Our customer supplies robotics kits to schools and hobbyists. They need a four-wheel-drive robot car on which pupils build and program their own machines. It runs indoors on dry, level floors and tabletops. It must drive straight, turn round in tight spaces and survive a wheel being held still by a curious hand.

Pupils fit their own controller (Arduino Uno hole pattern), a radio module (two rows of ten pins, 2 mm pitch, rows 22 mm apart), one standard servo (case 41 x 20.5 mm, holes 49.5 x 10 mm) and one micro servo (case 23 x 12.2 mm, holes 28 mm apart). 

Schools already stock the common "TT" hobby drive units, wheels and encoder discs. These must fit as spares: two M3 holes 17.5 mm apart and 20.5 mm behind the axle, and a 5.4 mm shaft with flats 3.7 mm apart. A pupil must be able to change a drive unit with hand tools. One switch must cut all power.

| Target | Value |
|---|---|
| Yearly volume | 2,000 kits |
| Overall size | at most 250 x 185 x 140 mm |
| Mass, ready to run, no payload | at most 800 g |
| Payload on top, centred | 0.5 kg |
| Speed on the level, fresh cells | at least 0.4 m/s |
| Turning round, with or without payload | within a 320 mm circle |
| Ground clearance | at least 15 mm |
| Supply | AA cells, 7.5 V nominal, changed without tools |
| Clear height for controller and plug-on boards | at least 40 mm |
| Solder field for pupils' circuits | at least 250 holes, 2.54 mm pitch |

---

**Turning on four fixed wheels**

The turning circle decides the layout. Steered front wheels at 30 degrees of lock on a 160 mm wheelbase put the turning centre 160 / tan 30 = 277 mm from the car's middle line, so the car sweeps well over 500 mm. Four fixed wheels, driven forward on one side and backward on the other, turn the car about its own middle. With a 160 mm wheelbase, 142 mm track and 65 x 26 mm tyres, the outermost point of the rounded tyre shoulders lies 139 mm from the centre, so the car needs a circle of about 280 mm. There is no steering or suspension to build.

The price is scrubbing, and that sets the torque. I budget 680 g for the car with cells, so 1.18 kg loaded, or 2.9 N on each wheel. I take a friction coefficient of 0.8. In a spot turn the drive force acts on a 71 mm arm and the sideways drag on an 80 mm arm, so the drive share of the grip is 80/107. Each wheel then needs 0.8 x 2.9 x 80/107 x 0.0325 = 0.056 N m loaded, and 0.032 N m empty.

Wheel size follows from clearance. The gear case reaches 13.4 mm below the axle. A 50 mm wheel would leave 11.6 mm, which misses the target; 65 mm leaves 19 mm.

**120:1 inside a pattern I cannot change**

The mounting holes and shaft are given, but what is inside the case is mine, and 8,000 drive units a year justify moulds. I buy a size 130 brushed motor: 6 V, 19,200 rpm free at 0.1 A, 6 ohm.

With 120:1 and 0.9 efficiency in each of four meshes, an ampere above the idle current gives 0.21 N m at the wheel. Each motor has a resettable fuse that holds 0.3 A, so the continuous torque is 0.2 x 0.21 = 0.042 N m. With all four stalled, cells, bridges and fuses leave (7.5 - 0.5) / 9.78 = 0.72 A each, or 0.13 N m. The tyres slip at 0.8 x 2.9 x 0.0325 = 0.075 N m, so a loaded car pushing a wall spins its wheels before it stalls.

A 48:1 train would be faster, but scales these to 0.017 and 0.052 N m. That turns neither the empty car continuously nor the loaded one at all. At 120:1 the free speed is (7.5 - 0.1 - 0.98) / 5.4 x 160 = 190 rpm, or 0.65 m/s. On fresh cells the motors then run at 7.0 V, above their nominal 6 V, so the wear of their brushes is to be tested.

Apart from the motor's pinion, the gears of the four meshes (30:8, 36:9, 30:15, 36:9) sit on two parallel axes 11.25 mm apart, so the train folds back on itself. The crown gear and the transfer gear turn on one 2 mm steel pin, and the idler turns freely on the output shaft. In each mesh nylon runs against acetal: pinion, idler and output shaft in PA6, crown and transfer gear in acetal. The shaft runs in plain greased bores in the two ABS halves. Its inner end repeats the wheel's section, for a stock encoder disc.

A single jammed wheel draws more, because the other motors then hardly load the cells: (7.5 - 0.5) / 7.32 = 0.96 A, or 0.18 N m. There is no slip clutch. The last pinion's teeth take this at an estimated 42 MPa, still to be tested, and the fuse, which trips at about 0.6 A, should end it.

**Keeping the middle clear**

Mounted level, the motor cans would hang 22 mm above the floor between the wheels. I turn each drive unit 25 degrees about its axle, so the can rises toward the middle of the car. Its underside then climbs from 34 to 45 mm and ends above the edge of the rail's arch, which is 42 mm up.

The frame is two side rails joined by two cross plates, all laser-cut from 1.5 mm aluminium 5052-H32. A floor plate under the motors would also carry them, but it would close off the cells, which have to come out without tools. A moulded chassis would need by far the largest mould in the kit for 2,000 shots a year. The rail is symmetrical about its middle, so one part serves both sides. Half the loaded weight at mid-span gives 5.8 x 160 / 4 = 232 N mm. On the 25 mm deep wall that is 1.5 MPa, so the sheet is chosen for its clinch nuts and for handling.

**A circuit board as the deck**

Something must close the frame, and something must drive the motors. A metal deck with a driver module on spacers does it with two parts; I make the driver board itself the deck. It is 1.6 mm FR4, 206.5 mm long and 132 mm wide, narrowing to 122 mm at the front. That is wider than the space between the tyres, so it must pass over them: its underside lies at 67 mm and the tyres reach 65.

The board carries two MOSFET bridge chips, one for each side of the car, each with its two bridges in parallel for 3 A. It also carries screw terminals, the radio socket, the controller's hole pattern with M3 nuts soldered underneath, and a rocker switch that cuts all power from the cells. A bipolar bridge loses 2.5 V with all four motors stalled and would shed about 2.04 x 2.5 = 5.1 W into the board's copper. I estimate its junction near 116 C, and a pupil can touch the chip. The MOSFET chips drop at most 0.5 V. At 4 x 7 / 9.78 = 2.9 A they shed 1.4 W between them. At an assumed 60 C per watt each runs 0.7 x 60 = 42 C above the room, to be tested.

The controller's 5 V supply can add 1 A, which makes 3.9 A. That would overload a 3 A power switch, so this one is for 5 A. On cells of 1.25 V such a start leaves the controller's supply 3.3 V, and it needs 2.5 V; worn cells have more resistance than this sum allows, so the start is to be tested.

The five AA cells hang in a bought holder under this board, between the motors. On top they would take the controller's place. Underneath, they pull out by hand with the car turned over.

With a single deck the payload would have to stand beside the controller, off centre, and load the wheels unevenly. I therefore add an upper plate on six 50 mm nylon standoffs. It too is 1.6 mm FR4, because the pupils want solder pads and a board shop drills and routes every slot in one job. The solder holes cut a 20 mm wide strip to 12 mm. If that strip alone carried the 5 N payload across the 92 mm between standoffs, it would see 115 / 5.12 = 22 MPa, little for FR4. Nearer the standoffs the slots leave narrow necks, so the sag is to be tested.

**Wheels, leads and putting it together**

The rims are ABS, pressed onto the shaft's flats. The hollow natural-rubber tyres are stretched about 2% onto their seats. Each motor has a red and a black lead, which rise through a 5 mm hole in the deck to the nearest terminal. Two more come from the cell holder. No lead crosses a moving joint.

The drive units are built first: pin, shaft and gears go into the outer case, the inner case closes it with two screws, then the motor slides in and a strap hooks over it. Two units are bolted to each rail with M3 x 25 screws and lock nuts, and the cross plates join the rails. The deck is laid on while the leads are drawn through it, and the standoffs clamp it to the rails. Upper plate, wheels and cells follow. To change a drive unit, a pupil lifts off the upper plate to reach the terminals, releases two leads, pulls off the wheel and undoes two screws. A rear unit has only about 5 mm to the cell holder, so it must be tilted out or the holder taken down first. Screwdrivers, a 5.5 mm spanner and a 2 mm hex key do all this, so hand tools are enough; a spare without leads needs them soldered on beforehand.

**Check against the brief**

- Volume: the moulds serve 8,000 drive units and wheels a year; sheet and boards need no moulds. Met.
- Size: 226 x 168 x 123 mm over tyres, upper plate and screw heads, within 250 x 185 x 140. Met.
- Mass: 680 g is an estimate; to be tested on a scale.
- Payload: 0.5 kg gives low stress in the rails and the solder field. The stress in the plate's narrow necks has still to be worked out, and how far the slotted plate sags is to be tested.
- Speed: 0.65 m/s free. Rolling drag of 3% of the loaded weight takes about 2% off, leaving 0.63 m/s where 0.4 is asked. Met by calculation.
- Turning: 280 mm circle, of the 320 allowed. Empty, 0.032 N m is within the continuous 0.042. Loaded, 0.056 N m is within the 0.13 peak but above what the fuses hold for good, so loaded spot turns are short duty. Met on fresh cells, with that limit. At 1.2 V a cell a bipolar bridge would leave (6 - 2.5) / 9.78 = 0.36 A and about 0.055 N m, so the loaded car might no longer turn. The MOSFET bridges make that 5.5 / 9.78 = 0.56 A and about 0.1 N m, which should be enough; to be tested, as worn cells have more resistance than the fresh ones in this sum.
- Ground clearance: 19 mm, under the gear cases, against a minimum of 15. Met.
- Supply: five AA cells, 7.5 V, changed by hand from below. Met.
- Controller height: 50 mm between deck and upper plate. A standard servo hanging over the controller would leave less than 40 mm there, so its opening lies crosswise ahead of the controller. The controller ends 73 mm from the car's middle, the opening runs from 73.6 to 94.4 mm, and the plate reaches 109. The servo's case hangs about 28 mm below the plate's top, so down to 120.2 - 28 = 92 mm. The controller's USB socket ends at about 68.6 + 5 + 1.6 + 11 = 86 mm, which leaves 6 mm above it for the plug's grip. Met, with or without that servo.
- Solder field: 293 holes at 2.54 mm; the brief needs 250. Met.
- Interfaces: the servo openings are 41.5 x 20.8 and 23.6 x 12.8 mm, the deck has the Uno's four holes and two ten-pin radio rows of 2 mm pitch, 22 mm apart, the rails take the stock drive units, and the shaft has the stock section at both ends. Met for fit. A stock unit geared 48:1 would run 120 / 48 = 2.5 times as fast as those beside it, so a spare must be 120:1 too. Which ratio the schools stock is still to be asked of the customer.
- Held wheel: on fresh cells the fuse should trip before the teeth suffer; to be tested. At 1.2 V a cell a jam behind a bipolar bridge would draw only (6 - 2.5) / 7.32 = 0.48 A, which may not trip it. The MOSFET bridges make that 5.5 / 7.32 = 0.75 A, which should trip it; worn cells and a hot winding lower that current, so the trip and the motor's heating are to be tested with both. A jam on fresh cells gives 0.18 N m and about 42 MPa in the teeth, to be tested.
- Driving straight: missed. Without encoders the car drives only as straight as its motors match. One wheel on each side must get an encoder disc, for which the shaft's inner end is ready, and a sensor for the controller. The sensor's holder beside the gear case, its leads and its pins on the board have to be worked out.

The missing clutch stays open, as it leaves a jam to the fuses and the plastic teeth. If teeth or motor fail the jam test, the fuses must trip sooner or the output shaft must get a slip clutch. The trade-off I accept is the lack of brakes. The car stops on the friction of its gears and motors.
The encoders are not yet in the model that follows, and they hold up its release.

design.py (build123d, millimetres) builds the pieces and their assembly, and ends with product, the parts list, where each made piece names the folder of its shop programs. Its other words: bodies: what moves as one, the first standing still; joins: how the copies of a body hold; joints: a tree, each at 0 in the pose drawn; flexible: thin and springy; couples: gears, screws, belts and cables; rolls: how it runs on the floor; cables: drawn only; order: each copy with the way it comes from, and how far; show: about six seconds of the product at work; along: threaded on before the wire is fixed; carries: the load of its use; yearly: how many are made in a year; spec: the ratings, loads, sizes and flows of such a product; drives: what moves each axis; tools: tool points with their payload. Part 1 of 2:

FILE: design.py
"""Four-wheel-drive robot car kit: two aluminium rails, four 120:1 gearmotors, a driver board as the deck and a slotted upper plate."""

from math import acos, atan2, cos, degrees, pi, radians, sin, tan

from build123d import *


UP = (Align.CENTER, Align.CENTER, Align.MIN)
DOWN = (Align.CENTER, Align.CENTER, Align.MAX)
SIDES = (1, -1)
DRAFT, BORE_DRAFT, SHUT_OFF_DRAFT = 0.7, 0.5, 3  # degrees, on moulded walls, in long bores, and where a mould's halves shut on each other

# ---- Layout: x forward, y left
WHEELBASE = 160
TRACK = 142
TYRE_D, TYRE_W = 65, 26
AXLE_Z = TYRE_D / 2
MOTOR_TILT = 25
CORNERS = {"front left": (1, 1), "front right": (1, -1), "rear left": (-1, 1), "rear right": (-1, -1)}
SPOKE_ANGLE = {"front left": 0, "front right": 36, "rear left": 0, "rear right": 51}
M3, M3_PITCH, M3_CLEAR = 3, 0.5, 3.4

# ---- Rails and cross plates
SHEET, BEND_R = 1.5, 1.5
BEND_OUT = BEND_R + SHEET
RAIL_Y = 54  # outer face
RAIL_TOP, ARCH_Z, FOOT_Z = 67, 42, 20
ARCH_X = 42  # where the legs leave the arch, at 45 degrees
FLANGE_W = 13  # top flange and end tabs, from the outer face; each clinch nut stands 5 from bend and edges, and needs 4.8
EAR = 5.5  # the top flange runs on this far past the end standoffs
SHOULDER = 11  # from the axle to the leg's sloping upper edge
NOSE = 18.7  # from the axle to the cross plate's face
NOSE_ANGLE = 45
TAB_L = 22
TIE_HOLE = (40, 54)  # x, z
CLINCH_HOLE, CLINCH_D, CLINCH_H, CLINCH_SHANK = 4.2, 6.3, 1.5, 0.9  # self-clinching nut M3
CROSS_W, CROSS_BAR, CROSS_WINDOW, CROSS_R = 25, 8.5, (82, 6), 2
CROSS_SCREW_PITCH = 12
POST_X, POST_Y, POST_L, POST_AF, POST_STUD, POST_BORE = 80, 46, 50, 5.5, 6, 8
POSTS = [(k * POST_X, s * POST_Y) for s in SIDES for k in (-1, 0, 1)]
FRAME_SCREW_L, PLATE_SCREW_L, MOTOR_SCREW_L = 5, 8, 25  # the frame screws go in with medium threadlocker

# ---- Gear case: the wheel's axle is z, the wheel lies at +z and the motor at -x
CASE_W, CASE_T, CASE_R, CASE_WALL = 22.6, 19, 5, 1.2
CASE_FRONT, CASE_REAR = 11.3, -25.5
CASE_FLOOR = CASE_T / 2 - CASE_WALL
FLOOR_R, CORNER_R = CASE_WALL / 2, 0.8  # inside the case: where walls meet a floor, and where they meet each other
MOUNTS = [(-20.5, s * 8.75) for s in SIDES]  # TT gearmotor pattern
MOUNT_HOLE, MOUNT_BOSS = 3.1, 5
CASE_SCREWS = [(-22.7, s * 5.5) for s in SIDES]
CASE_SCREW_D, CASE_SCREW_L, CASE_SCREW_PILOT, CASE_SCREW_BOSS, CASE_SCREW_SINK = 1.7, 12, 1.35, 5.2, (3.5, 1.8)
PEGS = [(x, s * y) for x, y in ((8.4, 8.4), (-7, 9.5)) for s in SIDES]
PEG_D, PEG_L, PEG_BOSS = 1.5, 2, 3.3
LUG_X, LUG_W, LUG_T, LUG_HOLE = 14.3, 5.6, 2.6, 2.8
CRADLE_END, CRADLE_WALL, MOTOR_PLAY = -37, 0.95, 0.1
HOOK_X, HOOK_L, HOOK_W, HOOK_H = -31, 4, 5, 0.8
COLLAR_D, COLLAR_H = 7.8, 1.3  # pilots the case in the rail
LOCATOR_D, LOCATOR_H = 4, 1.4
RAIL_PLAY = 0.4  # for laser, paint and mould together
STRAP_T, STRAP_TIP, STRAP_W = 0.75, -28.3, 8.6  # its width behind the motor; the legs widen toward their tips

# ---- Motor, size 130
MOTOR_D, MOTOR_FLATS, MOTOR_L, MOTOR_CAP, MOTOR_R = 20.1, 15.1, 25, 5, 1  # the last is where the drawn can's flats meet its round sides
MOTOR_BOSS, MOTOR_BOSS_H, MOTOR_TAB_X, MOTOR_TAB_L = 6.1, 1.6, 6.6, 3
ROTOR_D, ROTOR_OUT = 2, 9
MOTOR_VOLTS, MOTOR_RPM, MOTOR_FREE_AMPS, MOTOR_OHMS = 6, 19200, 0.1, 6

# ---- Supply and bridge
CELL_VOLTS, SUPPLY_OHMS = 1.5, 0.82  # five fresh cells 0.75; switch, fuse and reverse guard 0.07
BRIDGE_DROP_FREE, BRIDGE_DROP_STALLED = 0.1, 0.5  # volts, at 0.2 and 1.4 A a side
MOTOR_FUSE_AMPS, MOTOR_FUSE_OHMS = 0.3, 0.5  # a resettable fuse for each motor holds this, and trips at twice as much

# ---- Gear train, 30/8 x 36/9 x 30/15 x 36/9 = 120
# With all play in the bores taken up, each mesh keeps a contact ratio of 1.1 or more
MODULE, PRESSURE_ANGLE, BACKLASH, MESH_EFFICIENCY = 0.5, 20, 0.03, 0.9  # backlash: off each gear
MOTOR_PINION = (8, 0.45, 2.65, 1.65)  # teeth, profile shift, tip radius, root radius
SMALL_PINION = (9, 0.3, 2.84, 1.76, 25)  # second and last mesh, with a pressure angle of 25; a jammed wheel bends the last pinion's teeth with 42 MPa
LARGE_WHEEL = (36, -0.3, 9.4, 8.31, 25)
IDLER_PINION = (15, 0.5, 4.5, 3.4)
TRANSFER_WHEEL = (30, -0.5, 7.72, 6.65)
CROWN_TEETH, CROWN_RADII, CROWN_TIP = 30, (7.5, 8.25), -1.77
PIN_X = -MODULE * (SMALL_PINION[0] + LARGE_WHEEL[0]) / 2
PIN_D, PIN_L, PIN_SPARE = 2, 18, 0.7  # the inner seat is this much deeper, as an ISO 2338 pin may be 0.5 too long
PIN_TOP = 10.1  # the floor of the outer seat, which the pin is pressed against
STAGES = (LARGE_WHEEL[0] / SMALL_PINION[0], TRANSFER_WHEEL[0] / IDLER_PINION[0], LARGE_WHEEL[0] / SMALL_PINION[0], CROWN_TEETH / MOTOR_PINION[0])  # from the wheel back
RATIO = STAGES[0] * STAGES[1] * STAGES[2] * STAGES[3]
CROWN_Z, CROWN_HUB = (-4.1, -2.75, 1.3, 2.9), 3.45  # underside, face of the disc, tops of its pinion and its hub; the motor's pinion holds it down on its boss
IDLER_Z = (-1.4, 0.8, 4.6)
TRANSFER_Z = (3, 4.5, 8.15)
OUTPUT_Z = (4.7, 8.1, 8.2)  # underside, top of the teeth, thrust face
END_PLAY, RUNNING_PLAY, PIN_PLAY = 0.1, 0.1, 0.08  # teeth and plain bores are greased
LEAD_IN = 0.3  # on bores, seats and the ends of teeth that slide into mesh
PINION_PRESS, PIN_PRESS = 0.04, 0.03  # the pinion also sits on a knurl, and the gear pin is shut in between the two floors
PINION_L, PINION_BORE = 5, 4.2  # its closed end stops on the rotor's tip
SHAFT_D, SHAFT_FLATS, SHAFT_OUT, SHAFT_CORE = 5.4, 3.7, 9, (1.9, 1.6)  # TT wheel shaft; cored from both ends to the middle
TAIL_OUT, TAIL_FLAT_L = 8, 6.5  # the inner end is a TT shaft too, for a stock encoder disc
BEARING_BOSS, PIN_BOSS = 7.6, 4.2

# ---- Wheel: its outer face is z = 0
RIM_D, SEAT_D, RIM_FLANGE, RIM_BORE, LIP_BORE, LEDGE_BORE = 52, 49, 1.2, 46, 47.4, 42
LEDGE_Z = (-3.3, -4.7)
SPOKES, SPOKE_TIP, STAR_ROOT, STAR_FILLET = 5, 5.8, 10.2, 4.6
STAR_Z = (-0.5, -2.1, -2.7)  # face at the hub, face at the rim, back at the hub
CAP_D, CAP_Z, DISH_D, DISH_Z = 10, -0.9, 17.5, -3.1
STUD_D, STUD_CIRCLE, STUDS = 1.8, 13.6, 4
HUB_D, HUB_L, HUB_CORE = 8.2, 29.1, 3.5
SOCKET_PRESS, CRUSH_R, CRUSH, CRUSH_PITCH = 0.02, 0.65, 0.1, 2.2  # the flats drive the wheel; six crush ribs hold it on even if the socket comes out wide
RIB_T, RIB_Z = 1, (-15, -7)  # depth at the hub and at the rim
TYRE_WALL, TYRE_SHOULDER = 2.7, 4.5
BEAD_D = SEAT_D - 1  # as moulded: stretched 2% on the seat, the beads carry the torque
TREAD_PITCHES, TREAD_DEPTH, TREAD_SLANT = 26, 0.8, 30
TREAD_ROWS = [(3.8, 5.6, 1.6, 0), (10.2, 6, 1.8, 0.5)]  # off the middle, length, width, stagger in pitches

# ---- Main board
PCB = 1.6
DECK_Z = RAIL_TOP + PCB
DECK_HALF = [(-104.5, 66), (20, 66), (55, 61), (98, 61)]
DECK_NOSE, BOARD_R, BOARD_HOLE = 102, 1.5, 3.2
MOTOR_TERMINAL_X, MOTOR_TERMINAL_Y = {1: 7.5, -1: -37.5}, 58
LEAD_HOLE, LEAD_HOLE_Y, LEAD_D = 5, 33, 1.2
SUPPLY_TERMINAL, SUPPLY_HOLE = (-98, 21), (-84, 21)
LEAD_HOLES = [(x, s * LEAD_HOLE_Y) for x in MOTOR_TERMINAL_X.values() for s in SIDES] + [SUPPLY_HOLE]
UNO_HOLES, UNO_CORNER = [(13.97, 2.54), (15.24, 50.8), (66.04, 7.62), (66.04, 35.56)], (73, 29)  # Arduino Uno pattern, shared by Leonardo, Mega and Romeo; its USB socket faces forward
CONTROLLER_HOLES = [(UNO_CORNER[0] - x, UNO_CORNER[1] - y) for x, y in UNO_HOLES]  # for the buyer's M3 x 10 screws, washers and 5 mm spacers
THREADED_HOLES, PLAIN_HOLES = [(-23.5, -23), (-9, -23)], [(46, -23), (43, 15), (-10, 33)]  # for the buyer's modules; over the cell holder there is no room for a loose nut
TERMINALS = [(MOTOR_TERMINAL_X[end], side * MOTOR_TERMINAL_Y, 90 - 90 * side) for end, side in CORNERS.values()] + [(*SUPPLY_TERMINAL, 90)]  # x, y, turn
TERMINAL_PITCH, TERMINAL_FRONT, TERMINAL_BACK, TERMINAL_H, TERMINAL_WIRE_Z, TERMINAL_HOLE = 5, 4, 3.6, 10, 3.6, 1.3
GRID, HEADER_PIN, HEADER_HOLE = 2.54, 0.64, 1
SIGNAL_HEADERS = [(-27, 59, 0), (-27, -59, 0), (-55, 58, 0), (-55, 61.6, 0)]
POWER_HEADERS = [(21, 58, 0), (36, 56, 0)]
RADIO_PITCH, RADIO_WAYS, RADIO_H, RADIO_HOLE = 2, 10, 4.3, 0.8
RADIO_SOCKETS = [(-90.5 + s * 11, -11, 90) for s in SIDES]  # XBee rows, 22 apart
SERIAL_SOCKET, SERIAL_WAYS, SERIAL_H = (-93, -35, 0), 7, 8.5  # for an APC220 radio or a Bluetooth module
DRIVERS = [(-67.5 + s * 5, -19.5, 0) for s in SIDES]  # one for each side of the car
DRIVER_BODY, DRIVER_SPAN, DRIVER_PITCH, DRIVER_LEADS = (5, 4.4, 1.2), 6.4, 0.65, 8  # HTSSOP-16; leads on each side
SWITCH, SWITCH_BODY, SWITCH_BEZEL, SWITCH_PITCH, SWITCH_HOLE = (-99, 41, 90), (13.2, 8.6, 9.5), (15, 10.5, 1.5), 4.7, 1.6  # miniature rocker switch
ROCKER, ROCKER_Z, ROCKER_TILT, ROCKER_DISH = (10, 6.6), 9.5, 15, 12  # long and wide; its pivot; degrees to each side; radius of its hollow face

# ---- Cell holder under the main board
CELLS, CELL_D, CELL_L, CELL_PITCH, CELL_BAY = 5, 14.3, 50.3, 15, 14.6  # AA, IEC 60086 R6: 14.5 across at most
HOLDER_X, HOLDER, HOLDER_FLOOR, HOLDER_END, HOLDER_GAP = -5.5, (77.5, 58, 15), 2, 1.5, 2
HOLDER_SCREWS = [(s * CELL_PITCH, s * 16) for s in SIDES]  # in the holder, which hangs upside down
HOLDER_SCREW_L, HOLDER_TAGS, HOLDER_TAG_Z = 5, (-18, -23), 4
CELL_Z = HOLDER_FLOOR + CELL_BAY / 2
CELL_NOSE_Y = HOLDER[1] / 2 - HOLDER_END - 0.6
SOLDER_NUTS = [(HOLDER_X + x, -y) for x, y in HOLDER_SCREWS] + CONTROLLER_HOLES + THREADED_HOLES
SOLDER_NUT_D, SOLDER_NUT_PILOT, SOLDER_NUT_HOLE = 6, 4.2, 4.4

# ---- Upper plate; the lists give the left half
PLATE_Z = DECK_Z + POST_L
PLATE_HALF = [(-113, 39), (-99.5, 26), (-99, 39), (-111.5, 73), (0, 73), (50, 61.5), (98.5, 61.5)]
PLATE_NOSE, PLATE_R = 109, 0.8
SERVO_X, SERVO_WINDOW, SERVO_HOLES = 84, (20.8, 41.5), (10, 49.5, 3)  # standard servo, case 41 x 20.5 at most; crosswise, ahead of the controller
MICRO_X, MICRO_WINDOW, MICRO_HOLES = -90.5, (23.6, 12.8), (28, 2)  # micro servo SG90 or MG90S, case 23 x 12.2
GILL_X, GILL_PITCH, GILLS, GILL_Y, GILL_LONGEST, GILL_STEP, GILL_W = 29.5, 9.3, 5, 13.5, 36, 5.7, 2.5
LONG_SLOT, LONG_SLOT_PITCH, SLOT_W = ((-83, 31), (-10.5, 49)), 9.5, 2
ANGLE_SLOT, ANGLE_STEP, ANGLE_SLOTS = [(-5.5, 39.5), (4.5, 39.5), (7.5, 42.5), (7.5, 53)], 6.2, 3
PLATE_WINDOWS = [[(-49, 31), (-3, 31), (-25.5, 39.5)], [(88.5, 33), (102.5, 16), (100.5, 27.5)]]
NOSE_HOLES = [(99, 0), (105, 0)]
RINGS = [(-96.5 + k * 6.4, 58) for k in range(5)] + [(86, 52.5), (88.5, 44.5), (82, 39.5)]
RING_HOLE, RING_D = 3, 5
FIELD_X, FIELD_ROWS, FIELD_COLUMNS, FIELD_NOTCH, FIELD_HOLE, FIELD_PAD = -37.5, 8, 23, (6, 2), 1, 1.9  # rows each side of the middle


def both_sides(points):
    return [(x, s * y) for s in SIDES for x, y in points]


def closed(half, *nose):
    """An outline from its left half, rear to front."""
    return [(x, -y) for x, y in half] + list(nose) + half[::-1]


def row(count, pitch):
    return [((k - (count - 1) / 2) * pitch, 0) for k in range(count)]


def on_board(part, x=0, y=0):
    """Where the point x, y of a part (x, y, turn) lies on the board."""
    a = radians(part[2])
    return part[0] + x * cos(a) - y * sin(a), part[1] + x * sin(a) + y * cos(a)


# ======== Frame
def nose_point(out, down):
    """A point of the rail's front leg: out from the axle toward the cross plate."""
    a = radians(NOSE_ANGLE)
    return WHEELBASE / 2 + out * sin(a) + down * cos(a), out * cos(a) - down * sin(a)


def gearbox_point(x, y):
    """Where a point of the front gear case lies on the rail."""
    a = radians(MOTOR_TILT)
    return WHEELBASE / 2 + x * cos(a) + y * sin(a), y * cos(a) - x * sin(a)


TAB_ROOT = NOSE - SHEET - BEND_OUT
WALL_TOP = RAIL_TOP - AXLE_Z - BEND_OUT
WALL_X = nose_point(SHOULDER, 0)[0] - (WALL_TOP - nose_point(SHOULDER, 0)[1])
TAB_END = nose_point(TAB_ROOT, TAB_L / 2)
RAIL_HALF = [(WALL_X, WALL_TOP), nose_point(SHOULDER, -TAB_L / 2), nose_point(TAB_ROOT, -TAB_L / 2), TAB_END,
             (TAB_END[0] - TAB_END[1] + FOOT_Z - AXLE_Z, FOOT_Z - AXLE_Z), (ARCH_X + ARCH_Z - FOOT_Z, FOOT_Z - AXLE_Z), (ARCH_X, ARCH_Z - AXLE_Z)]
RAIL_HOLES = [(*gearbox_point(0, 0), COLLAR_D + RAIL_PLAY), (*gearbox_point(PIN_X, 0), LOCATOR_D + RAIL_PLAY), *[(*gearbox_point(*at), M3_CLEAR) for at in MOUNTS], (TIE_HOLE[0], TIE_HOLE[1] - AXLE_Z, M3_CLEAR)]
CLINCH_IN = RAIL_Y - POST_Y


def tab_plane(end):
    """The outer face of a rail's end tab; its y runs inward."""
    x, y = nose_point(NOSE - SHEET, 0)
    a = radians(NOSE_ANGLE)
    return Plane((end * x, y, 0), x_dir=(-cos(a), end * sin(a), 0), z_dir=(end * sin(a), cos(a), 0))


FLANGE_PLANE = Plane((0, RAIL_TOP - AXLE_Z, 0), x_dir=(-1, 0, 0), z_dir=(0, 1, 0))
CLINCH_SEATS = [FLANGE_PLANE.location * Pos(x, CLINCH_IN) for x, _ in row(3, POST_X)] + [tab_plane(end).location * Pos(x, CLINCH_IN) for end in SIDES for x, _ in row(2, CROSS_SCREW_PITCH)]


def bent_flange(face, length):
    """A bend and its flange, from the wall in z = 0 up to the given outer face."""
    with BuildPart() as flange:
        with BuildSketch(Plane(face.origin, x_dir=face.y_dir, z_dir=face.x_dir)):
            with Locations((BEND_OUT, -BEND_OUT)):
                Circle(BEND_OUT)
                Circle(BEND_R, mode=Mode.SUBTRACT)
                Rectangle(BEND_OUT, BEND_OUT, align=(Align.MAX, Align.MIN), mode=Mode.INTERSECT)
            with Locations((BEND_OUT, 0)):
                Rectangle(FLANGE_W - BEND_OUT, SHEET, align=(Align.MIN, Align.MAX))
        extrude(amount=length / 2, both=True)
    return flange.part


def make_side_rail():
    """The wall's outer face is z = 0 and the axles lie on y = 0; both rails are alike."""
    with BuildPart() as rail:
        with BuildSketch():
            Polygon(*[(-x, y) for x, y in RAIL_HALF], *RAIL_HALF[::-1], align=None)
            for x, y, d in RAIL_HOLES:
                with Locations((x, y), (-x, y)):
                    Circle(d / 2, mode=Mode.SUBTRACT)
        extrude(amount=SHEET)
        add(bent_flange(FLANGE_PLANE, 2 * WALL_X))
        with BuildSketch(FLANGE_PLANE):  # ears under the end standoffs
            with Locations((0, FLANGE_W)):
                RectangleRounded(2 * (POST_X + EAR), FLANGE_W - BEND_OUT, CROSS_R, align=(Align.CENTER, Align.MAX))
        extrude(amount=-SHEET)
        for end in SIDES:
            add(bent_flange(tab_plane(end), TAB_L))
        with Locations(*CLINCH_SEATS):
            Cylinder(CLINCH_HOLE / 2, SHEET, align=DOWN, mode=Mode.SUBTRACT)
    return rail.part


CROSS_HOLES = [(s * POST_Y, t * CROSS_SCREW_PITCH / 2) for s in SIDES for t in SIDES]
CROSS_WINDOW_Y = (CROSS_BAR + CROSS_WINDOW[1]) / 2


def make_cross_plate():
    with BuildPart() as plate:
        with BuildSketch():
            RectangleRounded(2 * RAIL_Y, CROSS_W, CROSS_R)
            with Locations((0, CROSS_WINDOW_Y), (0, -CROSS_WINDOW_Y)):
                RectangleRounded(*CROSS_WINDOW, CROSS_R, mode=Mode.SUBTRACT)
            with Locations(*CROSS_HOLES):
                Circle(M3_CLEAR / 2, mode=Mode.SUBTRACT)
        extrude(amount=SHEET)
    return plate.part


# ======== Boards
PIN_HOLES = [(*on_board(part, *at), d) for parts, count, pitch, d in (
    (TERMINALS, 2, TERMINAL_PITCH, TERMINAL_HOLE), (SIGNAL_HEADERS, 3, GRID, HEADER_HOLE), (POWER_HEADERS, 2, GRID, HEADER_HOLE),
    (RADIO_SOCKETS, RADIO_WAYS, RADIO_PITCH, RADIO_HOLE), ([SERIAL_SOCKET], SERIAL_WAYS, GRID, HEADER_HOLE), ([SWITCH], 3, SWITCH_PITCH, SWITCH_HOLE)) for part in parts for at in row(count, pitch)]


def main_board_outline():
    front_x, front_y = DECK_HALF[-1]
    with BuildSketch() as outline:
        with BuildLine():
            Polyline(*DECK_HALF[::-1], *[(x, -y) for x, y in DECK_HALF])
            ThreePointArc((front_x, -front_y), (DECK_NOSE, 0), (front_x, front_y))
        make_face()
        fillet(outline.vertices().group_by(Axis.X)[0] + outline.vertices().group_by(Axis.X)[-1], BOARD_R)
        with Locations(*LEAD_HOLES):
            Circle(LEAD_HOLE / 2, mode=Mode.SUBTRACT)
    return outline.sketch


def make_main_board():
    """Black, glossy solder mask on both faces."""
    with BuildPart() as board:
        extrude(main_board_outline(), PCB, dir=(0, 0, 1))
        with BuildSketch():
            with Locations(*POSTS):
                Circle(M3_CLEAR / 2)
            with Locations(*PLAIN_HOLES):
                Circle(BOARD_HOLE / 2)
            with Locations(*SOLDER_NUTS):
                Circle(SOLDER_NUT_HOLE / 2)
            for d in {hole[2] for hole in PIN_HOLES}:
                with Locations(*[hole[:2] for hole in PIN_HOLES if hole[2] == d]):
                    Circle(d / 2)
        extrude(amount=PCB, mode=Mode.SUBTRACT)
    return board.part


FIELD = [(FIELD_X + column * GRID, k * GRID) for k in range(-FIELD_ROWS, FIELD_ROWS + 1) for column in range(FIELD_COLUMNS - min(abs(k), FIELD_ROWS - 1))
         if abs(k) > FIELD_NOTCH[1] or column >= FIELD_NOTCH[0] - abs(k) // FIELD_NOTCH[1]]  # an arrowhead with a notched tail
PLATE_HOLES = ([(*at, BOARD_HOLE) for at in POSTS + NOSE_HOLES] + [(MICRO_X + s * MICRO_HOLES[0] / 2, 0, MICRO_HOLES[1]) for s in SIDES]
               + [(SERVO_X + s * SERVO_HOLES[0] / 2, t * SERVO_HOLES[1] / 2, SERVO_HOLES[2]) for s in SIDES for t in SIDES])


def upper_plate_outline():
    with BuildSketch() as openings:
        for k in range(GILLS):
            with Locations((GILL_X + k * GILL_PITCH, GILL_Y + (GILL_LONGEST - k * GILL_STEP) / 2)):
                SlotOverall(GILL_LONGEST - k * GILL_STEP, GILL_W, rotation=90)
        paths = [[(x, y + k * LONG_SLOT_PITCH) for x, y in LONG_SLOT] for k in range(2)]
        paths += [[(x + k * ANGLE_STEP, y - k * ANGLE_STEP) for x, y in ANGLE_SLOT] for k in range(ANGLE_SLOTS)]
        for path in paths:
            for a, b in zip(path, path[1:]):
                SlotCenterPoint((Vector(a) + Vector(b)) / 2, b, SLOT_W)
        for corners in PLATE_WINDOWS:
            with BuildSketch() as window:
                Polygon(*corners, align=None)
                fillet(window.vertices(), 0.6)
    with BuildSketch() as outline:
        Polygon(*closed(PLATE_HALF, (PLATE_NOSE, 0)), align=None)
        fillet(outline.vertices(), PLATE_R)
        add(openings.sketch, mode=Mode.SUBTRACT)
        mirror(openings.sketch, Plane.XZ, mode=Mode.SUBTRACT)
        for x, size in ((SERVO_X, SERVO_WINDOW), (MICRO_X, MICRO_WINDOW)):
            with Locations((x, 0)):
                RectangleRounded(*size, PLATE_R, mode=Mode.SUBTRACT)
    return outline.sketch


def make_upper_plate():
    holes = PLATE_HOLES + [(*at, RING_HOLE) for at in both_sides(RINGS)] + [(*at, FIELD_HOLE) for at in FIELD]
    outline = upper_plate_outline().face()
    drilled = [Wire.make_circle(d / 2, Plane((x, y, 0))) for x, y, d in holes]
    with BuildPart() as plate:
        extrude(Face(outline.outer_wire(), [*outline.inner_wires(), *drilled]), PCB, dir=(0, 0, 1))
    return plate.part


# ======== Gearmotor
def half_tooth(r, teeth, shift, tip, root, pressure_angle=PRESSURE_ANGLE):
    """The angle from a tooth's middle to its flank at radius r: an involute, and radial under the base circle."""
    angle, pitch, involute = radians(pressure_angle), MODULE * teeth / 2, lambda a: tan(a) - a
    thick = MODULE * (pi / 2 + 2 * shift * tan(angle)) - BACKLASH
    return thick / (2 * pitch) + involute(angle) - involute(acos(min(pitch * cos(angle) / r, 1)))


def base_radius(teeth, shift, tip, root, pressure_angle=PRESSURE_ANGLE):
    return MODULE * teeth / 2 * cos(radians(pressure_angle))


def gear_outline(gear):
    """Teeth with fully rounded roots, the first on +x."""
    teeth, _, tip, root = gear[:4]
    half = lambda r: half_tooth(r, *gear)
    foot = root * (1 + pi / teeth - half(root))  # where the root's round meets the flank
    start = max(base_radius(*gear), foot)
    edges = []
    for k in range(teeth):
        at = lambda r, off: Vector(r * cos(2 * pi * k / teeth + off), r * sin(2 * pi * k / teeth + off))
        for s in SIDES:
            edges.append(Edge.make_three_point_arc(*[at(r, s * half(r)) for r in (start, (start + tip) / 2, tip)]))
            if start > foot:
                edges.append(Edge.make_line(at(foot, s * half(foot)), at(start, s * half(start))))
        edges.append(Edge.make_three_point_arc(at(tip, -half(tip)), at(tip, 0), at(tip, half(tip))))
        edges.append(Edge.make_three_point_arc(at(foot, half(foot)), at(root, pi / teeth), at(foot, 2 * pi / teeth - half(foot))))
    return Face(Wire(edges))


def toothed(gear, z0, z1):
    return Solid.extrude(Pos(0, 0, z0) * gear_outline(gear), (0, 0, z1 - z0))


def pinion_teeth(gear, z0, z1):
    """The teeth's upper ends are chamfered, as they slide into mesh."""
    tip = gear[2]
    with BuildPart() as pinion:
        add(toothed(gear, z0, z1))
        with BuildSketch(Plane.XZ):
            Polygon((tip - LEAD_IN, z1), (tip + LEAD_IN, z1 - 2 * LEAD_IN), (tip + LEAD_IN, z1), align=None)
        revolve(axis=Axis.Z, mode=Mode.SUBTRACT)
    return pinion.part


def bore(d, mouth, end, draft=0):
    """A hole along z with a lead-in at its mouth; it has the size d at its end."""
    way = 1 if end > mouth else -1
    r = d / 2 + abs(end - mouth) * tan(radians(draft))
    with BuildPart() as hole:
        with BuildSketch(Plane.XZ):
            Polygon((0, mouth), (r + LEAD_IN * tan(radians(30)), mouth), (r, mouth + way * LEAD_IN), (d / 2, end), (0, end), align=None)
        revolve(axis=Axis.Z)
    return hole.part


def pinion_bore():
    return bore(ROTOR_D - PINION_PRESS, 0, PINION_BORE)


def make_motor_pinion():
    with BuildPart() as pinion:
        add(pinion_teeth(MOTOR_PINION, 0, PINION_L))
        add(pinion_bore(), mode=Mode.SUBTRACT)
    return pinion.part


def crown_section(r):
    """A crown tooth at radius r: the rack that rolls with the motor's pinion there."""
    rolls = r / STAGES[3]
    slope = tan(acos(base_radius(*MOTOR_PINION) / rolls))
    thick = 2 * pi * r / CROWN_TEETH - 2 * rolls * half_tooth(rolls, *MOTOR_PINION) - 2 * BACKLASH
    return closed([(z, thick / 2 - (z + rolls) * slope) for z in (CROWN_Z[1], CROWN_TIP)])


def make_crown_gear():
    under, face, pinion_top, top = CROWN_Z
    with BuildPart() as tooth:
        for r in (CROWN_RADII[0], CROWN_RADII[1] - 0.05):
            with BuildSketch(Plane.YZ.offset(r)):
                Polygon(*[(y, z) for z, y in crown_section(r)], align=None)
        loft(ruled=True)
    with BuildPart() as gear:
        with Locations((0, 0, under)):
            Cylinder(CROWN_RADII[1], face - under, align=UP)
        with PolarLocations(0, CROWN_TEETH):
            add(tooth.part)
        add(pinion_teeth(SMALL_PINION, face, pinion_top))
        with Locations((0, 0, pinion_top)):
            Cylinder(CROWN_HUB / 2, top - pinion_top, align=UP)
        add(bore(PIN_D + PIN_PLAY, top, under), mode=Mode.SUBTRACT)
    return gear.part


def make_idler_gear():
    under, face, top = IDLER_Z
    with BuildPart() as gear:
        add(toothed(LARGE_WHEEL, under, face))
        add(pinion_teeth(IDLER_PINION, face, top))
        add(bore(SHAFT_D + RUNNING_PLAY, top, under), mode=Mode.SUBTRACT)
    return gear.part


def make_transfer_gear():
    under, face, top = TRANSFER_Z
    with BuildPart() as gear:
        add(toothed(TRANSFER_WHEEL, under, face))
        add(pinion_teeth(SMALL_PINION, face, top))
        add(bore(PIN_D + PIN_PLAY, top, under), mode=Mode.SUBTRACT)
    return gear.part


SHAFT_TIP, TAIL_TIP = CASE_T / 2 + SHAFT_OUT, -CASE_T / 2 - TAIL_OUT
SHAFT_FLAT_Z = CASE_T / 2 + SHEET + 0.2


def shaft_core(tip):
    """The cored hole from one end of the output shaft to its middle."""
    return Solid.make_cone(SHAFT_CORE[1] / 2, SHAFT_CORE[0] / 2, abs(tip), Plane((0, 0, 0), x_dir=(1, 0, 0), z_dir=(0, 0, tip)))


def make_output_shaft():
    under, face, thrust = OUTPUT_Z
    with BuildPart() as shaft:
        with Locations((0, 0, TAIL_TIP)):
            Cylinder(SHAFT_D / 2, SHAFT_TIP - TAIL_TIP, align=UP)
        chamfer(shaft.edges().filter_by(GeomType.CIRCLE), 0.4)
        add(toothed(LARGE_WHEEL, under, face))
        with Locations((0, 0, face)):
            Cylinder(BEARING_BOSS / 2, thrust - face, align=UP)
        for start, length in ((SHAFT_FLAT_Z, SHAFT_OUT), (TAIL_TIP, TAIL_FLAT_L)):  # flats for the wheel and for an encoder disc
            with BuildSketch(Plane.XY.offset(start)):
                with GridLocations(1, SHAFT_FLATS + 2, 1, 2):
                    Rectangle(SHAFT_D, 2)
            extrude(amount=length, mode=Mode.SUBTRACT)
        for tip in (SHAFT_TIP, TAIL_TIP):
            add(shaft_core(tip), mode=Mode.SUBTRACT)
    return shaft.part


def flatted(d, flats, plane=Plane.XY, corner=0):
    with BuildSketch(plane) as outline:
        Circle(d / 2)
        Rectangle(d + 1, flats, mode=Mode.INTERSECT)
        if corner:
            fillet(outline.edges().filter_by(GeomType.LINE).vertices(), corner)
    return outline.sketch


def case_room():
    """The gears' room in the half at +z, between its bosses."""
    with BuildPart() as room:
        with BuildSketch() as outline:
            with Locations((CASE_REAR + CASE_WALL, 0)):
                Rectangle(CASE_FRONT - CASE_REAR - 2 * CASE_WALL, CASE_W - 2 * CASE_WALL, align=(Align.MIN, Align.CENTER))
            chamfer(outline.vertices().group_by(Axis.X)[-1], CASE_R + 0.4)  # the front corners hold two of the pegs
            for places, d in ((MOUNTS, MOUNT_BOSS), (CASE_SCREWS, CASE_SCREW_BOSS), (PEGS[2:], PEG_BOSS)):
                with Locations(*places):
                    Circle(d / 2, mode=Mode.SUBTRACT)
            with Locations(*[(x - 2, y) for x, y in MOUNTS]):
                Rectangle(4, 5.5, mode=Mode.SUBTRACT)
            fillet(outline.vertices(), CORNER_R)
        extrude(amount=CASE_FLOOR)
        draft(room.faces().sort_by(Axis.Z)[1:-1], Plane.XY, DRAFT)
        fillet(room.faces().sort_by(Axis.Z)[-1].edges(), FLOOR_R)
    return room.part


def motor_pocket():
    """The motor's room in the half at +z, with the seat of its boss; both have a lead-in."""
    with BuildPart() as pocket:
        extrude(flatted(MOTOR_D + MOTOR_PLAY, MOTOR_FLATS + MOTOR_PLAY, Plane.YZ.offset(CASE_REAR + 1), CORNER_R), CRADLE_END - CASE_REAR - 2)
        for x, flare in ((CRADLE_END + 1, 0), (CRADLE_END - 1, 2 * LEAD_IN)):
            with BuildSketch(Plane.YZ.offset(x)):
                add(flatted(MOTOR_D + MOTOR_PLAY + 2 * flare, MOTOR_FLATS + MOTOR_PLAY + 2 * flare, corner=CORNER_R + flare))
        loft(ruled=True)
        with BuildSketch():
            with Locations((CASE_REAR + MOTOR_FLATS / 2 * tan(radians(DRAFT)), 0)):
                Rectangle(CASE_W, CASE_W, align=(Align.MAX, Align.CENTER))
        extrude(amount=CASE_T, taper=DRAFT, mode=Mode.INTERSECT)
        fillet(pocket.faces().sort_by(Axis.X)[-1].edges().filter_by(lambda edge: edge.center().Z > 0.1), FLOOR_R)
        with Locations(Plane.YZ.offset(CASE_REAR)):
            add(bore(MOTOR_BOSS + MOTOR_PLAY, 0, MOTOR_BOSS_H + 0.1))
        split(bisect_by=Plane.XY)
    return pocket.part


CRADLE_TOP = (MOTOR_FLATS + MOTOR_PLAY) / 2 + CRADLE_WALL


def case_half():
    """What the two halves share, drawn at +z."""
    with BuildPart() as cradle:
        extrude(flatted(MOTOR_D + MOTOR_PLAY + 2 * CRADLE_WALL, 2 * CRADLE_TOP, Plane.YZ.offset(CASE_REAR + 1)), CRADLE_END - CASE_REAR - 2)
        with BuildSketch():
            with Locations((CRADLE_END, 0)):
                Rectangle(CASE_W, CASE_W + 2, align=(Align.MIN, Align.CENTER))
        extrude(amount=CASE_T, taper=DRAFT, mode=Mode.INTERSECT)
    with BuildPart() as half:
        with BuildSketch() as outline:
            with Locations((CASE_REAR, 0)):
                Rectangle(CASE_FRONT - CASE_REAR, CASE_W, align=(Align.MIN, Align.CENTER))
            fillet(outline.vertices().group_by(Axis.X)[-1], CASE_R)
        extrude(amount=CASE_T / 2, taper=DRAFT)
        fillet(half.faces().sort_by(Axis.Z)[-1].edges(), 0.3)
        add(cradle.part)
        with BuildSketch():  # front lug
            with Locations((LUG_X + LUG_W / 2, 0)):
                RectangleRounded(LUG_W + 1.2, LUG_W, 0.9, align=(Align.MAX, Align.CENTER))
            with Locations((LUG_X, 0)):
                Circle(LUG_HOLE / 2, mode=Mode.SUBTRACT)
        extrude(amount=LUG_T / 2)
        with BuildSketch(Plane.XZ):  # hook for the strap, with its lead-in
            Polygon((HOOK_X, CRADLE_TOP), (HOOK_X, CRADLE_TOP + HOOK_H), (HOOK_X - HOOK_L / 2, CRADLE_TOP + HOOK_H), (HOOK_X - HOOK_L, CRADLE_TOP), align=None)
        extrude(amount=HOOK_W / 2, both=True)
        add(case_room(), mode=Mode.SUBTRACT)
        add(motor_pocket(), mode=Mode.SUBTRACT)
        with Locations(*MOUNTS):
            Cone(MOUNT_HOLE / 2, MOUNT_HOLE / 2 + 0.1, CASE_T / 2, align=UP, mode=Mode.SUBTRACT)
    return half.part


def make_outer_case():
    """Lies against the rail."""
    with BuildPart() as case:
        add(case_half())
        with Locations((0, 0, CASE_T / 2)):
            Cylinder(COLLAR_D / 2, COLLAR_H, align=UP)
        with Locations((PIN_X, 0, CASE_T / 2)):
            Cylinder(LOCATOR_D / 2, LOCATOR_H, align=UP)
        chamfer(case.edges().filter_by_position(Axis.Z, CASE_T / 2 + 1, CASE_T).filter_by(GeomType.CIRCLE), 0.3)
        add(bore(SHAFT_D + RUNNING_PLAY, CASE_FLOOR, CASE_T / 2 + COLLAR_H), mode=Mode.SUBTRACT)
        with Locations((PIN_X, 0, 0)):
            add(bore(PIN_D - PIN_PRESS, CASE_FLOOR, PIN_TOP), mode=Mode.SUBTRACT)
        with Locations(*PEGS):
            add(bore(PEG_D + 0.1, 0, PEG_L + 0.5), mode=Mode.SUBTRACT)
        with Locations(*[(x, y, CASE_T / 2) for x, y in CASE_SCREWS]):
            Cone(CASE_SCREW_D / 2 + 0.05, CASE_SCREW_D / 2 + 0.15, CASE_T / 2, align=DOWN, mode=Mode.SUBTRACT)
            Cylinder(CASE_SCREW_SINK[0] / 2, CASE_SCREW_SINK[1], align=DOWN, mode=Mode.SUBTRACT)
    return case.part


def make_inner_case():
    crown_seat, idler_seat = CROWN_Z[0], IDLER_Z[0] - END_PLAY
    with BuildPart() as case:
        mirror(case_half(), Plane.XY)
        with Locations((0, 0, -CASE_FLOOR)):  # shaft bearing; it backs the idler, and is cut back for the crown
            Cone(BEARING_BOSS / 2 + 0.1, BEARING_BOSS / 2, CASE_FLOOR + idler_seat, align=UP)
        with BuildSketch(Plane.XY.offset(crown_seat - 0.3)):
            with Locations((-1.5, 0)):
                Rectangle(BEARING_BOSS, BEARING_BOSS + 1, align=(Align.MAX, Align.CENTER))
        extrude(amount=-crown_seat, taper=-DRAFT, mode=Mode.SUBTRACT)
        add(bore(SHAFT_D + RUNNING_PLAY, idler_seat, -CASE_T / 2, BORE_DRAFT), mode=Mode.SUBTRACT)
        with Locations((PIN_X, 0, -CASE_FLOOR)):
            Cone(PIN_BOSS / 2 + 0.1, PIN_BOSS / 2, CASE_FLOOR + crown_seat, align=UP)
        with Locations((PIN_X, 0, 0)):
            add(bore(PIN_D - PIN_PRESS, crown_seat, PIN_TOP - PIN_L - PIN_SPARE), mode=Mode.SUBTRACT)
        with Locations(*PEGS):
            Cylinder(PEG_D / 2, PEG_L, align=UP)
        chamfer(case.edges().group_by(Axis.Z)[-1], 0.3)
        with Locations(*CASE_SCREWS):
            Cone(CASE_SCREW_PILOT / 2 - 0.09, CASE_SCREW_PILOT / 2, CASE_T / 2, align=DOWN, mode=Mode.SUBTRACT)
        with Locations(*[(x, y, -CASE_T / 2) for x, y in CASE_SCREWS]):  # cored out behind the screws
            Cone(1.4, 1.3, 3, align=UP, mode=Mode.SUBTRACT)
    return case.part


MOTOR_BACK = CASE_REAR - MOTOR_L
STRAP_LEG = [(MOTOR_BACK, MOTOR_FLATS / 2 + 0.15), (CRADLE_END - 0.2, CRADLE_TOP + 0.03), (STRAP_TIP, CRADLE_TOP + 0.14)]  # its inner face
STRAP_CATCH, STRAP_WINDOW = HOOK_X + 0.03, (HOOK_L + 0.3, HOOK_W + 0.3)


def strap_section(grow):
    """What the strap encloses, grown by its thickness or not."""
    with BuildSketch(Plane.XZ) as section:
        Polygon(*closed([(x - grow * (k == 0), z + grow) for k, (x, z) in enumerate(STRAP_LEG)]), align=None)
        fillet(section.vertices().group_by(Axis.X)[0], 0.6 + grow)
    return section.sketch


def strap_plan():
    back = MOTOR_BACK - STRAP_T
    with BuildSketch() as plan:
        Polygon(*closed([(back, STRAP_W / 2), (STRAP_TIP, STRAP_W / 2 + (STRAP_TIP - back) * tan(radians(SHUT_OFF_DRAFT)))]), align=None)
    return plan.sketch


def make_motor_strap():
    with BuildPart() as strap:
        extrude(strap_section(STRAP_T), CASE_W / 2, both=True)
        extrude(strap_section(0), CASE_W / 2, both=True, mode=Mode.SUBTRACT)
        extrude(strap_plan(), CASE_T, both=True, mode=Mode.INTERSECT)
        with Locations((STRAP_CATCH, 0, 0)):
            Box(*STRAP_WINDOW, CASE_T + 1, align=(Align.MAX, Align.CENTER, Align.CENTER), mode=Mode.SUBTRACT)
        with BuildSketch(Plane.YZ.offset(MOTOR_BACK)):
            Circle((MOTOR_BOSS + 0.2) / 2)
        extrude(amount=-STRAP_T, mode=Mode.SUBTRACT)
    return strap.part


def make_motor():
    """Its front face is z = 0."""
    with BuildPart() as motor:
        extrude(flatted(MOTOR_D, MOTOR_FLATS, corner=MOTOR_R), MOTOR_CAP - MOTOR_L)
        fillet(motor.faces().sort_by(Axis.Z)[-1].edges(), 0.9)
        Cylinder(MOTOR_BOSS / 2, MOTOR_BOSS_H, align=UP)
        Cylinder(ROTOR_D / 2 + 0.02, 2 * MOTOR_L, mode=Mode.SUBTRACT)
    return motor.part


def make_motor_cap():
    """Brush cap with the rear bearing and the two solder tabs."""
    with BuildPart() as cap:
        extrude(flatted(MOTOR_D - 1, MOTOR_FLATS - 1, Plane.XY.offset(-MOTOR_L)), MOTOR_CAP)
        with Locations((0, 0, -MOTOR_L)):
            Cylinder(MOTOR_BOSS / 2, MOTOR_BOSS_H, align=DOWN)
            with GridLocations(2 * MOTOR_TAB_X, 1, 2, 1):
                Box(0.4, 2, MOTOR_TAB_L, align=DOWN)
        Cylinder(ROTOR_D / 2 + 0.02, 3 * MOTOR_L, mode=Mode.SUBTRACT)
    return cap.part


def make_rotor():
    with BuildPart() as rotor:
        with Locations((0, 0, ROTOR_OUT)):
            Cylinder(ROTOR_D / 2, ROTOR_OUT + MOTOR_L + MOTOR_BOSS_H + 0.4, align=DOWN)
        chamfer(rotor.edges().filter_by(GeomType.CIRCLE), 0.2)
    return rotor.part


# ======== Wheel
RIM_BACK = [(0, LEDGE_Z[1]), (DISH_D / 2 + 1.2, LEDGE_Z[1]), (DISH_D / 2 + 1.6, STAR_Z[2]), (LEDGE_BORE / 2, LEDGE_Z[1]), (RIM_BORE / 2 - 0.25, LEDGE_Z[1]), (RIM_BORE / 2, -TYRE_W)]  # the hollow behind the spokes
FLANGE_ROOT = RIM_FLANGE + 0.2
SOCKET_FLOOR = SHAFT_TIP + RAIL_Y - SHEET - CASE_T / 2 - (TRACK + TYRE_W) / 2


def make_rim():
    with BuildPart() as star:
        with BuildSketch(Plane.XZ):
            Polygon(*RIM_BACK[:4], (LIP_BORE / 2, LEDGE_Z[1]), (LIP_BORE / 2, LEDGE_Z[0] + 0.3), (LEDGE_BORE / 2 + 0.6, STAR_Z[1]), (DISH_D / 2 + 2, STAR_Z[0]), (DISH_D / 2, STAR_Z[0]), (DISH_D / 2 - 0.6, DISH_Z),
                    (CAP_D / 2 + 0.2, DISH_Z), (CAP_D / 2, CAP_Z - 0.5), (CAP_D / 2 - 0.5, CAP_Z), (0, CAP_Z), align=None)
        revolve(axis=Axis.Z)
        with BuildSketch(Plane.XY.offset(LEDGE_Z[1])) as plan:
            corners = [(SEAT_D / 2, -SPOKE_TIP / 2), (SEAT_D / 2, SPOKE_TIP / 2), (STAR_ROOT * cos(pi / SPOKES), STAR_ROOT * sin(pi / SPOKES))]
            Polygon(*[Vector(at).rotate(Axis.Z, 360 * k / SPOKES) for k in range(SPOKES) for at in corners], align=None)
            fillet(plan.vertices().sort_by_distance((0, 0, 0))[:SPOKES], STAR_FILLET)
        extrude(amount=-LEDGE_Z[1], taper=8, mode=Mode.INTERSECT)
    with BuildPart() as rib:  # behind each spoke
        with BuildSketch(Plane.XY.offset(STAR_Z[2] + 0.2)):
            Rectangle(SEAT_D / 2 - 0.6, RIB_T + 0.3, align=(Align.MIN, Align.CENTER))
        extrude(amount=-RIB_Z[0], dir=(0, 0, -1), taper=DRAFT)
        with BuildSketch(Plane.XZ):
            Polygon((HUB_D / 2 - 0.5, RIB_Z[0]), (RIM_BORE / 2 + 0.2, RIB_Z[1]), (RIM_BORE / 2 + 0.2, LEDGE_Z[1] + 0.3), (LEDGE_BORE / 2, LEDGE_Z[1] + 0.3), (DISH_D / 2 + 1.4, STAR_Z[2] + 0.4),
                    (DISH_D / 2 + 1, LEDGE_Z[1] + 0.3), (HUB_D / 2 - 0.5, LEDGE_Z[1] + 0.3), align=None)
        extrude(amount=RIB_T, both=True, mode=Mode.INTERSECT)
    with BuildPart() as rim:
        with BuildSketch(Plane.XZ) as barrel:
            Polygon(*RIM_BACK[3:], (RIM_D / 2, -TYRE_W), (RIM_D / 2, RIM_FLANGE - TYRE_W), (SEAT_D / 2, FLANGE_ROOT - TYRE_W), (SEAT_D / 2, -FLANGE_ROOT), (RIM_D / 2, -RIM_FLANGE),
                    (RIM_D / 2, 0), (LIP_BORE / 2, 0), (RIM_BORE / 2, LEDGE_Z[0]), (LEDGE_BORE / 2, LEDGE_Z[0]), align=None)
            fillet(barrel.vertices().group_by(Axis.Y)[-1], 0.6)
        revolve(axis=Axis.Z)
        add(star.part)
        with Locations((0, 0, -HUB_L)):
            Cone(HUB_D / 2, HUB_D / 2 + 0.3, HUB_L + LEDGE_Z[1], align=UP)
        with PolarLocations(0, SPOKES):
            add(rib.part)
        with Locations((0, 0, DISH_Z)):
            with PolarLocations(STUD_CIRCLE / 2, STUDS, 45):
                Cone(STUD_D / 2, STUD_D / 2 - 0.2, 1.3, align=UP)
        extrude(flatted(SHAFT_D - SOCKET_PRESS, SHAFT_FLATS - SOCKET_PRESS, Plane.XY.offset(-HUB_L)), HUB_L + SOCKET_FLOOR, mode=Mode.SUBTRACT)
        chamfer(rim.faces().sort_by(Axis.Z)[0].inner_wires()[0].edges(), 0.4)
        ribs = [(s * ((SHAFT_D - CRUSH) / 2 + CRUSH_R), 0) for s in SIDES] + both_sides([(x, (SHAFT_FLATS - CRUSH) / 2 + CRUSH_R) for x, _ in row(2, CRUSH_PITCH)])
        with Locations(*[(x, y, 1.5 - HUB_L) for x, y in ribs]):
            Cone(CRUSH_R / 2, CRUSH_R, 1, align=DOWN)
            Cylinder(CRUSH_R, HUB_L + SOCKET_FLOOR - 1, align=UP)
        with Locations((0, 0, SOCKET_FLOOR)):
            Cone(HUB_CORE / 2, HUB_CORE / 2 - 0.2, CAP_Z - 1.8 - SOCKET_FLOOR, align=UP, mode=Mode.SUBTRACT)
    return rim.part


def tyre_hollow():
    with BuildSketch(Plane.XZ) as hollow:
        with Locations((0, -TYRE_W / 2)):
            Rectangle(TYRE_D / 2 - TYRE_WALL, TYRE_W - 2 * TYRE_WALL, align=(Align.MIN, Align.CENTER))
        fillet(hollow.vertices().group_by(Axis.X)[-1], TYRE_SHOULDER - 2)
    return hollow.sketch


def make_tyre():
    with BuildPart() as grooves:  # one pitch of chevrons
        for off, long, wide, stagger in TREAD_ROWS:
            for s in SIDES:
                plane = Plane((TYRE_D / 2 - TREAD_DEPTH, 0, s * off - TYRE_W / 2), x_dir=(0, 0, 1), z_dir=(1, 0, 0))
                with BuildSketch(Plane(Rot(0, 0, 360 / TREAD_PITCHES * stagger) * plane.location)):
                    SlotOverall(long, wide, rotation=s * TREAD_SLANT)
                extrude(amount=2 * TREAD_DEPTH)
    with BuildPart() as tyre:
        with BuildSketch(Plane.XZ) as section:
            Polygon((BEAD_D / 2, -FLANGE_ROOT), (BEAD_D / 2, FLANGE_ROOT - TYRE_W), (RIM_D / 2, RIM_FLANGE - TYRE_W), (RIM_D / 2 + 0.5, -TYRE_W), (TYRE_D / 2, -TYRE_W),
                    (TYRE_D / 2, 0), (RIM_D / 2 + 0.5, 0), (RIM_D / 2, -RIM_FLANGE), align=None)
            fillet(section.vertices().group_by(Axis.X)[-1], TYRE_SHOULDER)
            with Locations((TYRE_D / 2, -TYRE_W / 2)):  # centre groove
                Circle(0.45, mode=Mode.SUBTRACT)
        revolve(axis=Axis.Z)
        revolve(tyre_hollow(), Axis.Z, mode=Mode.SUBTRACT)
        with PolarLocations(0, TREAD_PITCHES):
            add(grooves.part, mode=Mode.SUBTRACT)
    return tyre.part

# ======== Bought parts
def make_pan_screw(d, length, head_d, head_h, point):
    """Cross recessed; it bears on z = 0."""
    with BuildPart() as screw:
        with BuildSketch(Plane.XZ):
            with BuildLine():
                Polyline((head_d / 2, 0.45 * head_h), (head_d / 2, 0), (d / 2, 0), (d / 2, -length + point[1]), (point[0] / 2, -length), (0, -length), (0, head_h), (0.25 * head_d, head_h))
                RadiusArc((0.25 * head_d, head_h), (head_d / 2, 0.45 * head_h), 0.36 * head_d)
            make_face()
        revolve(axis=Axis.Z)
        with BuildSketch(Plane.XY.offset(head_h)):
            Rectangle(0.54 * head_d, 0.13 * head_d)
            Rectangle(0.13 * head_d, 0.54 * head_d)
        extrude(amount=-0.6 * head_h, mode=Mode.SUBTRACT)
    return screw.part


def make_m3_screw(length):
    return make_pan_screw(M3, length, 5.6, 2.4, (2.3, 0.36))


def make_case_screw():
    return make_pan_screw(CASE_SCREW_D, CASE_SCREW_L, 3.2, 1.41, (0.3, 1.36))


def make_holder_screw():
    with BuildPart() as screw:
        Cone(M3 / 2, 3.36, 1.86, align=DOWN)
        Cylinder(M3 / 2, HOLDER_SCREW_L, align=DOWN)
        with BuildSketch():
            RegularPolygon(1, 6, major_radius=False)
        extrude(amount=-1.3, mode=Mode.SUBTRACT)
    return screw.part


def make_motor_nut():
    """With a nylon insert, since the gearmotor shakes and its plastic settles."""
    with BuildPart() as nut:
        Cylinder(3.2, 2.4, align=UP)
        chamfer(nut.edges().filter_by(GeomType.CIRCLE), 0.4)
        with BuildSketch():
            RegularPolygon(2.75, 6, major_radius=False)
            Circle(M3 / 2, mode=Mode.SUBTRACT)
        extrude(amount=2.4, mode=Mode.INTERSECT)
        with Locations((0, 0, 2.4)):
            Cone(2.6, 2.2, 1.6, align=UP)
            Cylinder(M3 / 2, 1.6, align=UP, mode=Mode.SUBTRACT)
    return nut.part


def make_shouldered_nut(body_d, body_h, shank_d, shank_h):
    with BuildPart() as nut:
        Cylinder(body_d / 2, body_h, align=UP)
        Cylinder(shank_d / 2, shank_h, align=DOWN)
        Cylinder(M3 / 2, 3 * body_h, mode=Mode.SUBTRACT)
    return nut.part


def make_gear_pin():
    with BuildPart() as pin:
        Cylinder(PIN_D / 2, PIN_L, align=UP)
        chamfer(pin.edges().filter_by(GeomType.CIRCLE), 0.2)
    return pin.part


def make_standoff():
    with BuildPart() as standoff:
        Cylinder(0.59 * POST_AF, POST_L, align=UP)
        chamfer(standoff.edges().filter_by(GeomType.CIRCLE), 0.4)
        with BuildSketch():
            RegularPolygon(POST_AF / 2, 6, major_radius=False)
        extrude(amount=POST_L, mode=Mode.INTERSECT)
        with Locations((0, 0, POST_L)):
            Cylinder(M3 / 2, POST_BORE, align=DOWN, mode=Mode.SUBTRACT)
        Cylinder(M3 / 2, POST_STUD, align=DOWN)
        chamfer(standoff.edges().group_by(Axis.Z)[0], 0.3)
    return standoff.part


def make_terminal_housing():
    """The wires enter from -y."""
    with BuildPart() as housing:
        with BuildSketch(Plane.YZ):
            Polygon((-TERMINAL_FRONT, 0), (TERMINAL_BACK, 0), (TERMINAL_BACK, 6.4), (TERMINAL_BACK - 0.8, TERMINAL_H), (1.4 - TERMINAL_FRONT, TERMINAL_H), (-TERMINAL_FRONT, 6.4), align=None)
        extrude(amount=TERMINAL_PITCH, both=True)
        with Locations(*row(2, TERMINAL_PITCH)):
            with Locations((0, -TERMINAL_FRONT, 1.2)):
                Box(3.8, TERMINAL_FRONT + 2.4, 5.2, align=(Align.CENTER, Align.MIN, Align.MIN), mode=Mode.SUBTRACT)
            with Locations((0, 0, 6)):
                Cylinder(1.9, TERMINAL_H, align=UP, mode=Mode.SUBTRACT)
            with Locations((0, TERMINAL_BACK, TERMINAL_WIRE_Z)):  # probe window
                Box(1.4, 3, 1.6, mode=Mode.SUBTRACT)
            Cylinder(0.55, 4, mode=Mode.SUBTRACT)
    return housing.part


def make_terminal_clamp():
    """Cage, pin and screw of one way."""
    with BuildPart() as clamp:
        with Locations((0, 0, 1.2)):
            Box(3.8, 4.8, 5.2, align=UP)
            Cylinder(0.5, 5, align=DOWN)
        with Locations((0, 0, TERMINAL_WIRE_Z)):
            Box(2.4, 6, 3.2, mode=Mode.SUBTRACT)
        with Locations((0, 0, TERMINAL_WIRE_Z + LEAD_D / 2)):
            Cylinder(1.1, 3, align=UP)
        with Locations((0, 0, 6.4)):
            Cylinder(1.8, 2.4, align=UP)
        with Locations((0, 0, 8.8)):
            Box(4, 0.6, 1.6, mode=Mode.SUBTRACT)
    return clamp.part


def make_header_pin():
    with BuildPart() as pin:
        with Locations((0, 0, -3)):
            Box(HEADER_PIN, HEADER_PIN, 3 + GRID + 6, align=UP)
    return pin.part


def make_header_bar(count):
    with BuildPart() as bar:
        with BuildSketch():
            with Locations(*row(count, GRID)):
                RectangleRounded(GRID + 0.04, GRID, 0.4)
                Rectangle(HEADER_PIN - PIN_PRESS, HEADER_PIN - PIN_PRESS, mode=Mode.SUBTRACT)
        extrude(amount=GRID)
    return bar.part


def make_socket_strip(ways, pitch, high):
    with BuildPart() as socket:
        Box(ways * pitch, pitch, high, align=UP)
        with Locations(*row(ways, pitch)):
            Box(0.28 * pitch, 0.4, 2.8, align=DOWN)
            with Locations((0, 0, high)):
                Box(0.45 * pitch, 0.45 * pitch, 0.85 * high, align=DOWN, mode=Mode.SUBTRACT)
    return socket.part


def make_motor_driver():
    """It lies on its heat slug, between two rows of gull-wing leads."""
    long, wide, high = DRIVER_BODY
    with BuildPart() as driver:
        Box(long, wide, high, align=UP)
        chamfer(driver.edges().group_by(Axis.Z)[-1], 0.2)
        for x, _ in row(DRIVER_LEADS, DRIVER_PITCH):
            with BuildSketch(Plane.YZ.offset(x)):
                Polygon((wide / 2, 0.5), (wide / 2 + 0.2, 0.5), (wide / 2 + 0.35, 0), (DRIVER_SPAN / 2, 0), (DRIVER_SPAN / 2, 0.15), (wide / 2 + 0.48, 0.15), (wide / 2 + 0.33, 0.65), (wide / 2, 0.65), align=None)
                mirror(about=Plane.YZ)
            extrude(amount=0.12, both=True)
    return driver.part


def make_switch_body():
    with BuildPart() as body:
        Box(*SWITCH_BODY, align=UP)
        with Locations((0, 0, SWITCH_BODY[2])):
            Box(*SWITCH_BEZEL, align=UP)
        chamfer(body.edges().group_by(Axis.Z)[-1], 0.6)
        with Locations(Plane((0, 0, ROCKER_Z), z_dir=(0, 1, 0))):
            Cylinder(ROCKER[0] / 2 + 0.05, ROCKER[1] + 0.1, mode=Mode.SUBTRACT)
        with Locations(*row(3, SWITCH_PITCH)):
            Box(1.2, 0.6, 3.2, align=DOWN)
    return body.part


def make_switch_lever():
    """The rocker, level, about its pivot."""
    with BuildPart() as lever:
        with BuildSketch(Plane.XZ):
            Circle(ROCKER[0] / 2)
            with Locations((0, ROCKER_DISH + ROCKER[0] / 4)):
                Circle(ROCKER_DISH, mode=Mode.SUBTRACT)
        extrude(amount=ROCKER[1] / 2, both=True)
    return lever.part


BAYS = [(x, (-1) ** k) for k, (x, _) in enumerate(row(CELLS, CELL_PITCH))]  # x, and the way that the cell's plus points


def make_holder_tray():
    """Its back is z = 0."""
    long, wide, high = HOLDER
    with BuildPart() as tray:
        Box(long, wide, high, align=UP)
        fillet(tray.edges().filter_by(Axis.Z), 1)
        with BuildSketch(Plane.XZ):
            with Locations(*[(x, CELL_Z) for x, _ in BAYS]):
                Circle(CELL_BAY / 2)
                Rectangle(CELL_D - 1, high, align=(Align.CENTER, Align.MIN))
        extrude(amount=wide / 2 - HOLDER_END, both=True, mode=Mode.SUBTRACT)
        with Locations((0, 0, CELL_Z)):  # the walls stand on as clips in the middle only
            with GridLocations(1, wide / 2 + 5.5, 1, 2):
                Box(long + 1, wide / 2 - 2 * HOLDER_END - 5.5, high, align=UP, mode=Mode.SUBTRACT)
        with Locations((0, 0, CELL_Z + 3.5)):
            Box(long + 1, wide - 2 * HOLDER_END, high, align=UP, mode=Mode.SUBTRACT)
        with GridLocations(long - 6, wide - 8, 2, 2):  # feet
            Cylinder(2, HOLDER_GAP, align=DOWN)
        with Locations(*[(x, y, HOLDER_FLOOR) for x, y in HOLDER_SCREWS]):
            Cone(M3 / 2, 3.36, 1.86, align=DOWN, mode=Mode.SUBTRACT)
            Cylinder(3.4, high, align=UP, mode=Mode.SUBTRACT)
            Cylinder(1.6, 2 * HOLDER_FLOOR, mode=Mode.SUBTRACT)
    return tray.part


def make_holder_contacts():
    wall = HOLDER[1] / 2 - HOLDER_END
    spring = wall + CELL_NOSE_Y - CELL_L + 0.3  # the cell presses it back
    with BuildPart() as contacts:
        for x, way in BAYS:
            with Locations(Plane((x, way * wall, CELL_Z), z_dir=(0, -way, 0))):
                Cylinder(2.5, wall - CELL_NOSE_Y, align=UP)
            with Locations(Plane((x, -way * wall, CELL_Z), z_dir=(0, way, 0))):
                Cone(4.5, 2.5, spring, align=UP)
                Cone(3.9, 1.9, spring, align=UP, mode=Mode.SUBTRACT)
        with Locations(*[(-HOLDER[0] / 2, y, HOLDER_TAG_Z) for y in HOLDER_TAGS]):
            Box(3, 2, 0.4, align=(Align.MAX, Align.CENTER, Align.CENTER))
    return contacts.part
